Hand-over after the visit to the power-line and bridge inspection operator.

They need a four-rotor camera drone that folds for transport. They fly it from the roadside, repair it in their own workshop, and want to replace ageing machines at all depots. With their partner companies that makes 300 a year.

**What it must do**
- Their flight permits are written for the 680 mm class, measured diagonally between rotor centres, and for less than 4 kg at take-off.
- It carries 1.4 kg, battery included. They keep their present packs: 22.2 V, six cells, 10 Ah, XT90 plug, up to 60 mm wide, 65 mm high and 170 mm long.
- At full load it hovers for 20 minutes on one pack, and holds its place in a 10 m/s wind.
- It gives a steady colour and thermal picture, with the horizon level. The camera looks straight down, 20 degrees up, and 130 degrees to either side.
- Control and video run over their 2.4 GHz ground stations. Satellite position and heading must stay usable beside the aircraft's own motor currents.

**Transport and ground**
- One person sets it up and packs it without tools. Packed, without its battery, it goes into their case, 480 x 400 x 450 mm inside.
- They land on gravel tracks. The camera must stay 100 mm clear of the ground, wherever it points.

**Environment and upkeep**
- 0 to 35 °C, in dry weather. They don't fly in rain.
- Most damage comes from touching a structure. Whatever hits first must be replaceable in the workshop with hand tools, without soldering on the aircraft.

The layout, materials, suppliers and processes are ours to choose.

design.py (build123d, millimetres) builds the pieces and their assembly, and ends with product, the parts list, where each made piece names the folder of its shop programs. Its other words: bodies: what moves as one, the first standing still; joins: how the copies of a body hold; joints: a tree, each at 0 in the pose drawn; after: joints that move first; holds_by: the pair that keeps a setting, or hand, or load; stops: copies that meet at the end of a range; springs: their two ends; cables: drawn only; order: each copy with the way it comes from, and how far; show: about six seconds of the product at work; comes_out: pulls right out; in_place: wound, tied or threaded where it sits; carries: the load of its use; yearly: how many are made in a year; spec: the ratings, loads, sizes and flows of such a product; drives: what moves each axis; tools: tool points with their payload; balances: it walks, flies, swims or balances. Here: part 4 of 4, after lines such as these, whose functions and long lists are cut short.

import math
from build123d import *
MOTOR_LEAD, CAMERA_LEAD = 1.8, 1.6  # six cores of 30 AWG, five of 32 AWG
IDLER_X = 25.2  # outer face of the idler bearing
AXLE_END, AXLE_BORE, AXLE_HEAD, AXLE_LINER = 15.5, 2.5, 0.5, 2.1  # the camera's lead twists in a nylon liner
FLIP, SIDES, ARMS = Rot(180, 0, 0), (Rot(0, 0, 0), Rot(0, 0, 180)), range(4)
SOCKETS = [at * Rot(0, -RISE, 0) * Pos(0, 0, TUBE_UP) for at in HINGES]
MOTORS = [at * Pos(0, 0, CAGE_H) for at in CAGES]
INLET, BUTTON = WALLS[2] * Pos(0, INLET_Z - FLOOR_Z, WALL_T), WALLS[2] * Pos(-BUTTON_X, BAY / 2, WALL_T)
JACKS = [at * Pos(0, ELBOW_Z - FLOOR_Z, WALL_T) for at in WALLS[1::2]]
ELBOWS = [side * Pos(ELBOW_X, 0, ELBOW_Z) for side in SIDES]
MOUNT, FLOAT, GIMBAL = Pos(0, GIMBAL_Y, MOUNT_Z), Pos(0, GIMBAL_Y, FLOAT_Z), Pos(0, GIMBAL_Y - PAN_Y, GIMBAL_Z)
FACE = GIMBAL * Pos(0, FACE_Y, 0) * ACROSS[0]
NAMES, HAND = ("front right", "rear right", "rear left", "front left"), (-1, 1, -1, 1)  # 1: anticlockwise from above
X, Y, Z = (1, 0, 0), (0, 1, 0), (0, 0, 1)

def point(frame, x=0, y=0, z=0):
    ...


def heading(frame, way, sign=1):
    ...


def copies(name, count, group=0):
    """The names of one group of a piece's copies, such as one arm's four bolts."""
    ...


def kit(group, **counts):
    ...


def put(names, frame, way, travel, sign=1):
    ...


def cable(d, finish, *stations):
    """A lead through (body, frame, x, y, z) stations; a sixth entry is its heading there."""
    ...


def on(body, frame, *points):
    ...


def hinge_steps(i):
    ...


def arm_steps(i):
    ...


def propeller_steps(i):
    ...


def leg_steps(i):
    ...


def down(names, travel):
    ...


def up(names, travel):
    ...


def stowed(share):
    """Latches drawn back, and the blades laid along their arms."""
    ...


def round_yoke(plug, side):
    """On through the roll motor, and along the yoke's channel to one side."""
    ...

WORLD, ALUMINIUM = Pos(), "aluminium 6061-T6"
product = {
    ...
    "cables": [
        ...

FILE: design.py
        cable(CAMERA_LEAD, "grey rubber", *round_yoke("camera", -1), *on("roll", GIMBAL, (-27.2, 8.5, 0), (-28, 4.2, 0), (-26.8, 1, 0)),
              *on("camera", GIMBAL, (-IDLER_X + 1, 0, 0), (-AXLE_END, 0, 0), (-11, 0.6, 0))),
    ],
    "order": [
        {"put": ["Bottom plate-1"]}, down("Grommet-1", 8), up(copies("Tray post", 4), 10), down(copies("Post screw", 4), 12),
        up(copies("Stack screw", 4), 15), down(copies("Board spacer", 4), 12),
        {"group": "power board", "steps": [{"put": ["Power board-1"]}, down(copies("Battery terminal", 2), 6)]}, down("@power board", 12), down(copies("Deck standoff", 4), 10),
        *[step for i in ARMS for step in ({"group": f"hinge {i + 1}", "steps": hinge_steps(i)}, down(f"@hinge {i + 1}", 45), up(copies("Bottom screw", 4, i), 12))],
        *[step for i in (0, 1) for step in ({"group": f"leg {i + 1}", "steps": leg_steps(i)}, up(f"@leg {i + 1}", 10), down(copies("Bracket screw", 4, i), 12))],
        *[step for i in ARMS for step in ({"group": f"arm {i + 1}", "steps": arm_steps(i)}, put(f"@arm {i + 1}", SOCKETS[i], X, 30),
                                            *[put(copies("Arm locating screw", 2, i)[k], SOCKETS[i], Y, 6, 2 * k - 1) for k in (0, 1)], put(copies("Socket screw", 2, i), SOCKETS[i], Y, 12, -1))],
        # Nothing is soldered on the aircraft: the inlet comes with its pair and their lugs on, and every other lead is plugged in before the lid goes on.
        down("Deck-1", 10), down(copies("Deck screw", 4), 10), down("Buzzer-1", 25), down(["Fan frame-1", "Fan rotor-1"], 20), down("Radio-1", 20), up(copies("Radio screw", 4), 20),
        down(copies("Damping pad", 4), 10), down("Flight controller-1", 10),
        {"group": "rear wall", "steps": [{"put": ["Rear wall-1"]}, put(["Arming switch-1", "Arming button-1"], BUTTON, Z, 28), put("Switch nut-1", BUTTON, Z, 25, -1),
                                         put("Battery inlet-1", INLET, Z, 10, -1), put(copies("Inlet screw", 2), INLET, Z, 10)]},
        # The lugs come down with the wall, behind the autopilot and through the deck's notch, each onto its own terminal; their screws are drawn up to 1.2 N m.
        down("@rear wall", 45), *[down(copies(name, 2), 45) for name in ("Battery lug", "Terminal washer", "Terminal screw")], down("Front wall-1", 45),
        *[step for k in (0, 1) for step in ({"group": f"side wall {k + 1}", "steps": [{"put": copies("Side wall", 1, k)}, put(copies("Antenna jack", 1, k), JACKS[k], Z, 14, -1), put(copies("Jack nut", 1, k), JACKS[k], Z, 12)]},
                                            down(f"@side wall {k + 1}", 45))],
        {"group": "gimbal", "steps": [
            {"put": ["Gimbal plate-1"]}, up("Pan housing-1", 8), down("Housing bush-1", 8), up(["Gimbal stator-1", "Gimbal rotor-1"], 15), down(copies("Stator screw", 3), 10), up(copies("Board screw", 4), 12), down(copies("Board nut", 4), 10),
            down("Gimbal board-1", 8), down(copies("Board top nut", 4), 6),
            {"group": "pan arm", "steps": [{"put": ["Pan arm-1"]}, down(["Long bush-1", "Stop pin-1"], 8), put(["Long bush-2", "Arm bush-1"], WORLD, Y, 8), put("Stop pin-2", WORLD, Y, 6, -1)]},
            up("@pan arm", 8), up(copies("Pan screw", 3), 10),
            put(["Gimbal stator-2", "Gimbal rotor-2"], WORLD, Y, 15, -1), put(copies("Roll stator screw", 3), WORLD, Y, 10),
            {"group": "roll yoke", "steps": [{"put": ["Roll yoke-1"]}, put("Short bush-1", WORLD, Y, 5), put(["Bearing outer ring-9", "Bearing inner ring-9"], WORLD, X, 12, -1)]},
            put("@roll yoke", WORLD, Y, 15, -1), put(copies("Roll screw", 3), WORLD, Y, 15, -1),
            {"group": "camera", "steps": [{"put": ["Camera front-1"]}, put(["Colour window-1", "Thermal window-1"], FACE, Z, 6), put("Bezel-1", FACE, Z, 6),
                                          *[put(names, WORLD, Y, 30) for names in ("Camera core-1", copies("Module screw", 2), "Camera back-1", copies("Camera screw", 4))]]},
            put("@camera", FACE, Z, 40), {"group": "idler", "steps": [{"put": ["Idler axle-1"]}, put("Axle bush-1", WORLD, X, 12, -1)]}, put("@idler", WORLD, X, 18, -1),
            put("Idler cap-1", WORLD, X, 6, -1), put(copies("Cap screw", 3, 1), WORLD, X, 8, -1),
            {"group": "tilt drive", "steps": [{"put": ["Motor cap-1"]}, put(["Tilt stator-1", "Tilt rotor-1"], WORLD, X, 6, -1), put(copies("Tilt screw", 3), WORLD, X, 8)]},
            # The tilt motor's lead goes ahead of it into the channel, and its root follows through the barrel's notch.
            # The camera's screws stay half a turn slack until both axles are in; they are drawn up from above, to 0.15 N m, with the camera looking down.
            put("@tilt drive", WORLD, X, 20), put(copies("Cap screw", 3), WORLD, X, 8),
            # With channel and duct still open, the leads are threaded one straight bore at a time; both covers follow.
            up("Channel cover-1", 6), up(copies("Cover screw", 2), 6), put("Pan cover-1", WORLD, Y, 8), put(copies("Duct screw", 2), WORLD, Y, 10),
            {"group": "mount", "steps": [{"put": ["Damper plate-1"]}, down(copies("Gimbal standoff", 4), 6), up(copies("Standoff screw", 4), 10), up(copies("Damper", 4), 10)]},
            down("@mount", 12), down("Tray-1", 6), down(copies("Standoff screw", 4, 1), 10)]},
        up("@gimbal", 12), up(copies("Post screw", 4, 1), 12), {"put": ["Cable wrap-1"], "in_place": "wound"},
        {"group": "lid", "steps": [{"put": ["Mast foot-1"]}, down("Mast swivel-1", 12), down("Mast rod-1", 25), put("Mast pin-1", WORLD, X, 14), up("Top plate-1", 8), down(copies("Foot screw", 4), 12), up(copies("Foot nut", 4), 8),
                                   down("Roof grommet-1", 8)]},
        # The receiver's lead goes through the lid and into the autopilot now; its other plug goes into the puck from outside.
        down("@lid", 15), down(copies("Top screw", 16), 10),
        down("Mast collar-1", 105),
        {"group": "puck", "steps": [{"put": ["Puck base-1"]}, down("Satellite receiver-1", 10), down("Puck top-1", 10), up(copies("Puck screw", 4), 12)]},
        down("@puck", 12), {"put": copies("Mast tie", 2), "in_place": "tied"},
        *[put(kit(k, Antenna_plug=1, Antenna_whip=1), ELBOWS[k], X, 12) for k in (0, 1)],
        *[step for i in ARMS for step in propeller_steps(i)],
    ],
    "show": [
        {"move": stowed(1), "seconds": 0.4}, *[{"move": {f"fold {name}": angle for name in NAMES}, "seconds": 0.8} for angle in (85, 0)], {"move": stowed(0), "seconds": 0.4},
        *[{"move": {**{f"rotor {name}": turns * 360 * HAND[i] for i, name in enumerate(NAMES)}, "pan": pan, "tilt": tilt, "camera roll": roll}, "seconds": 1.4, "steady": True}
          for turns, pan, tilt, roll in ((4, 90, -40, 20), (8, -70, -80, -20), (12, 0, 0, 0))]],
    "spec": {"grams": 2440, "volts": 22.2, "loads": [{"on": f"Motor plate-{i + 1}", "newtons": 24, "way": heading(MOTORS[i], Z), "at": point(MOTORS[i])} for i in ARMS]},
}
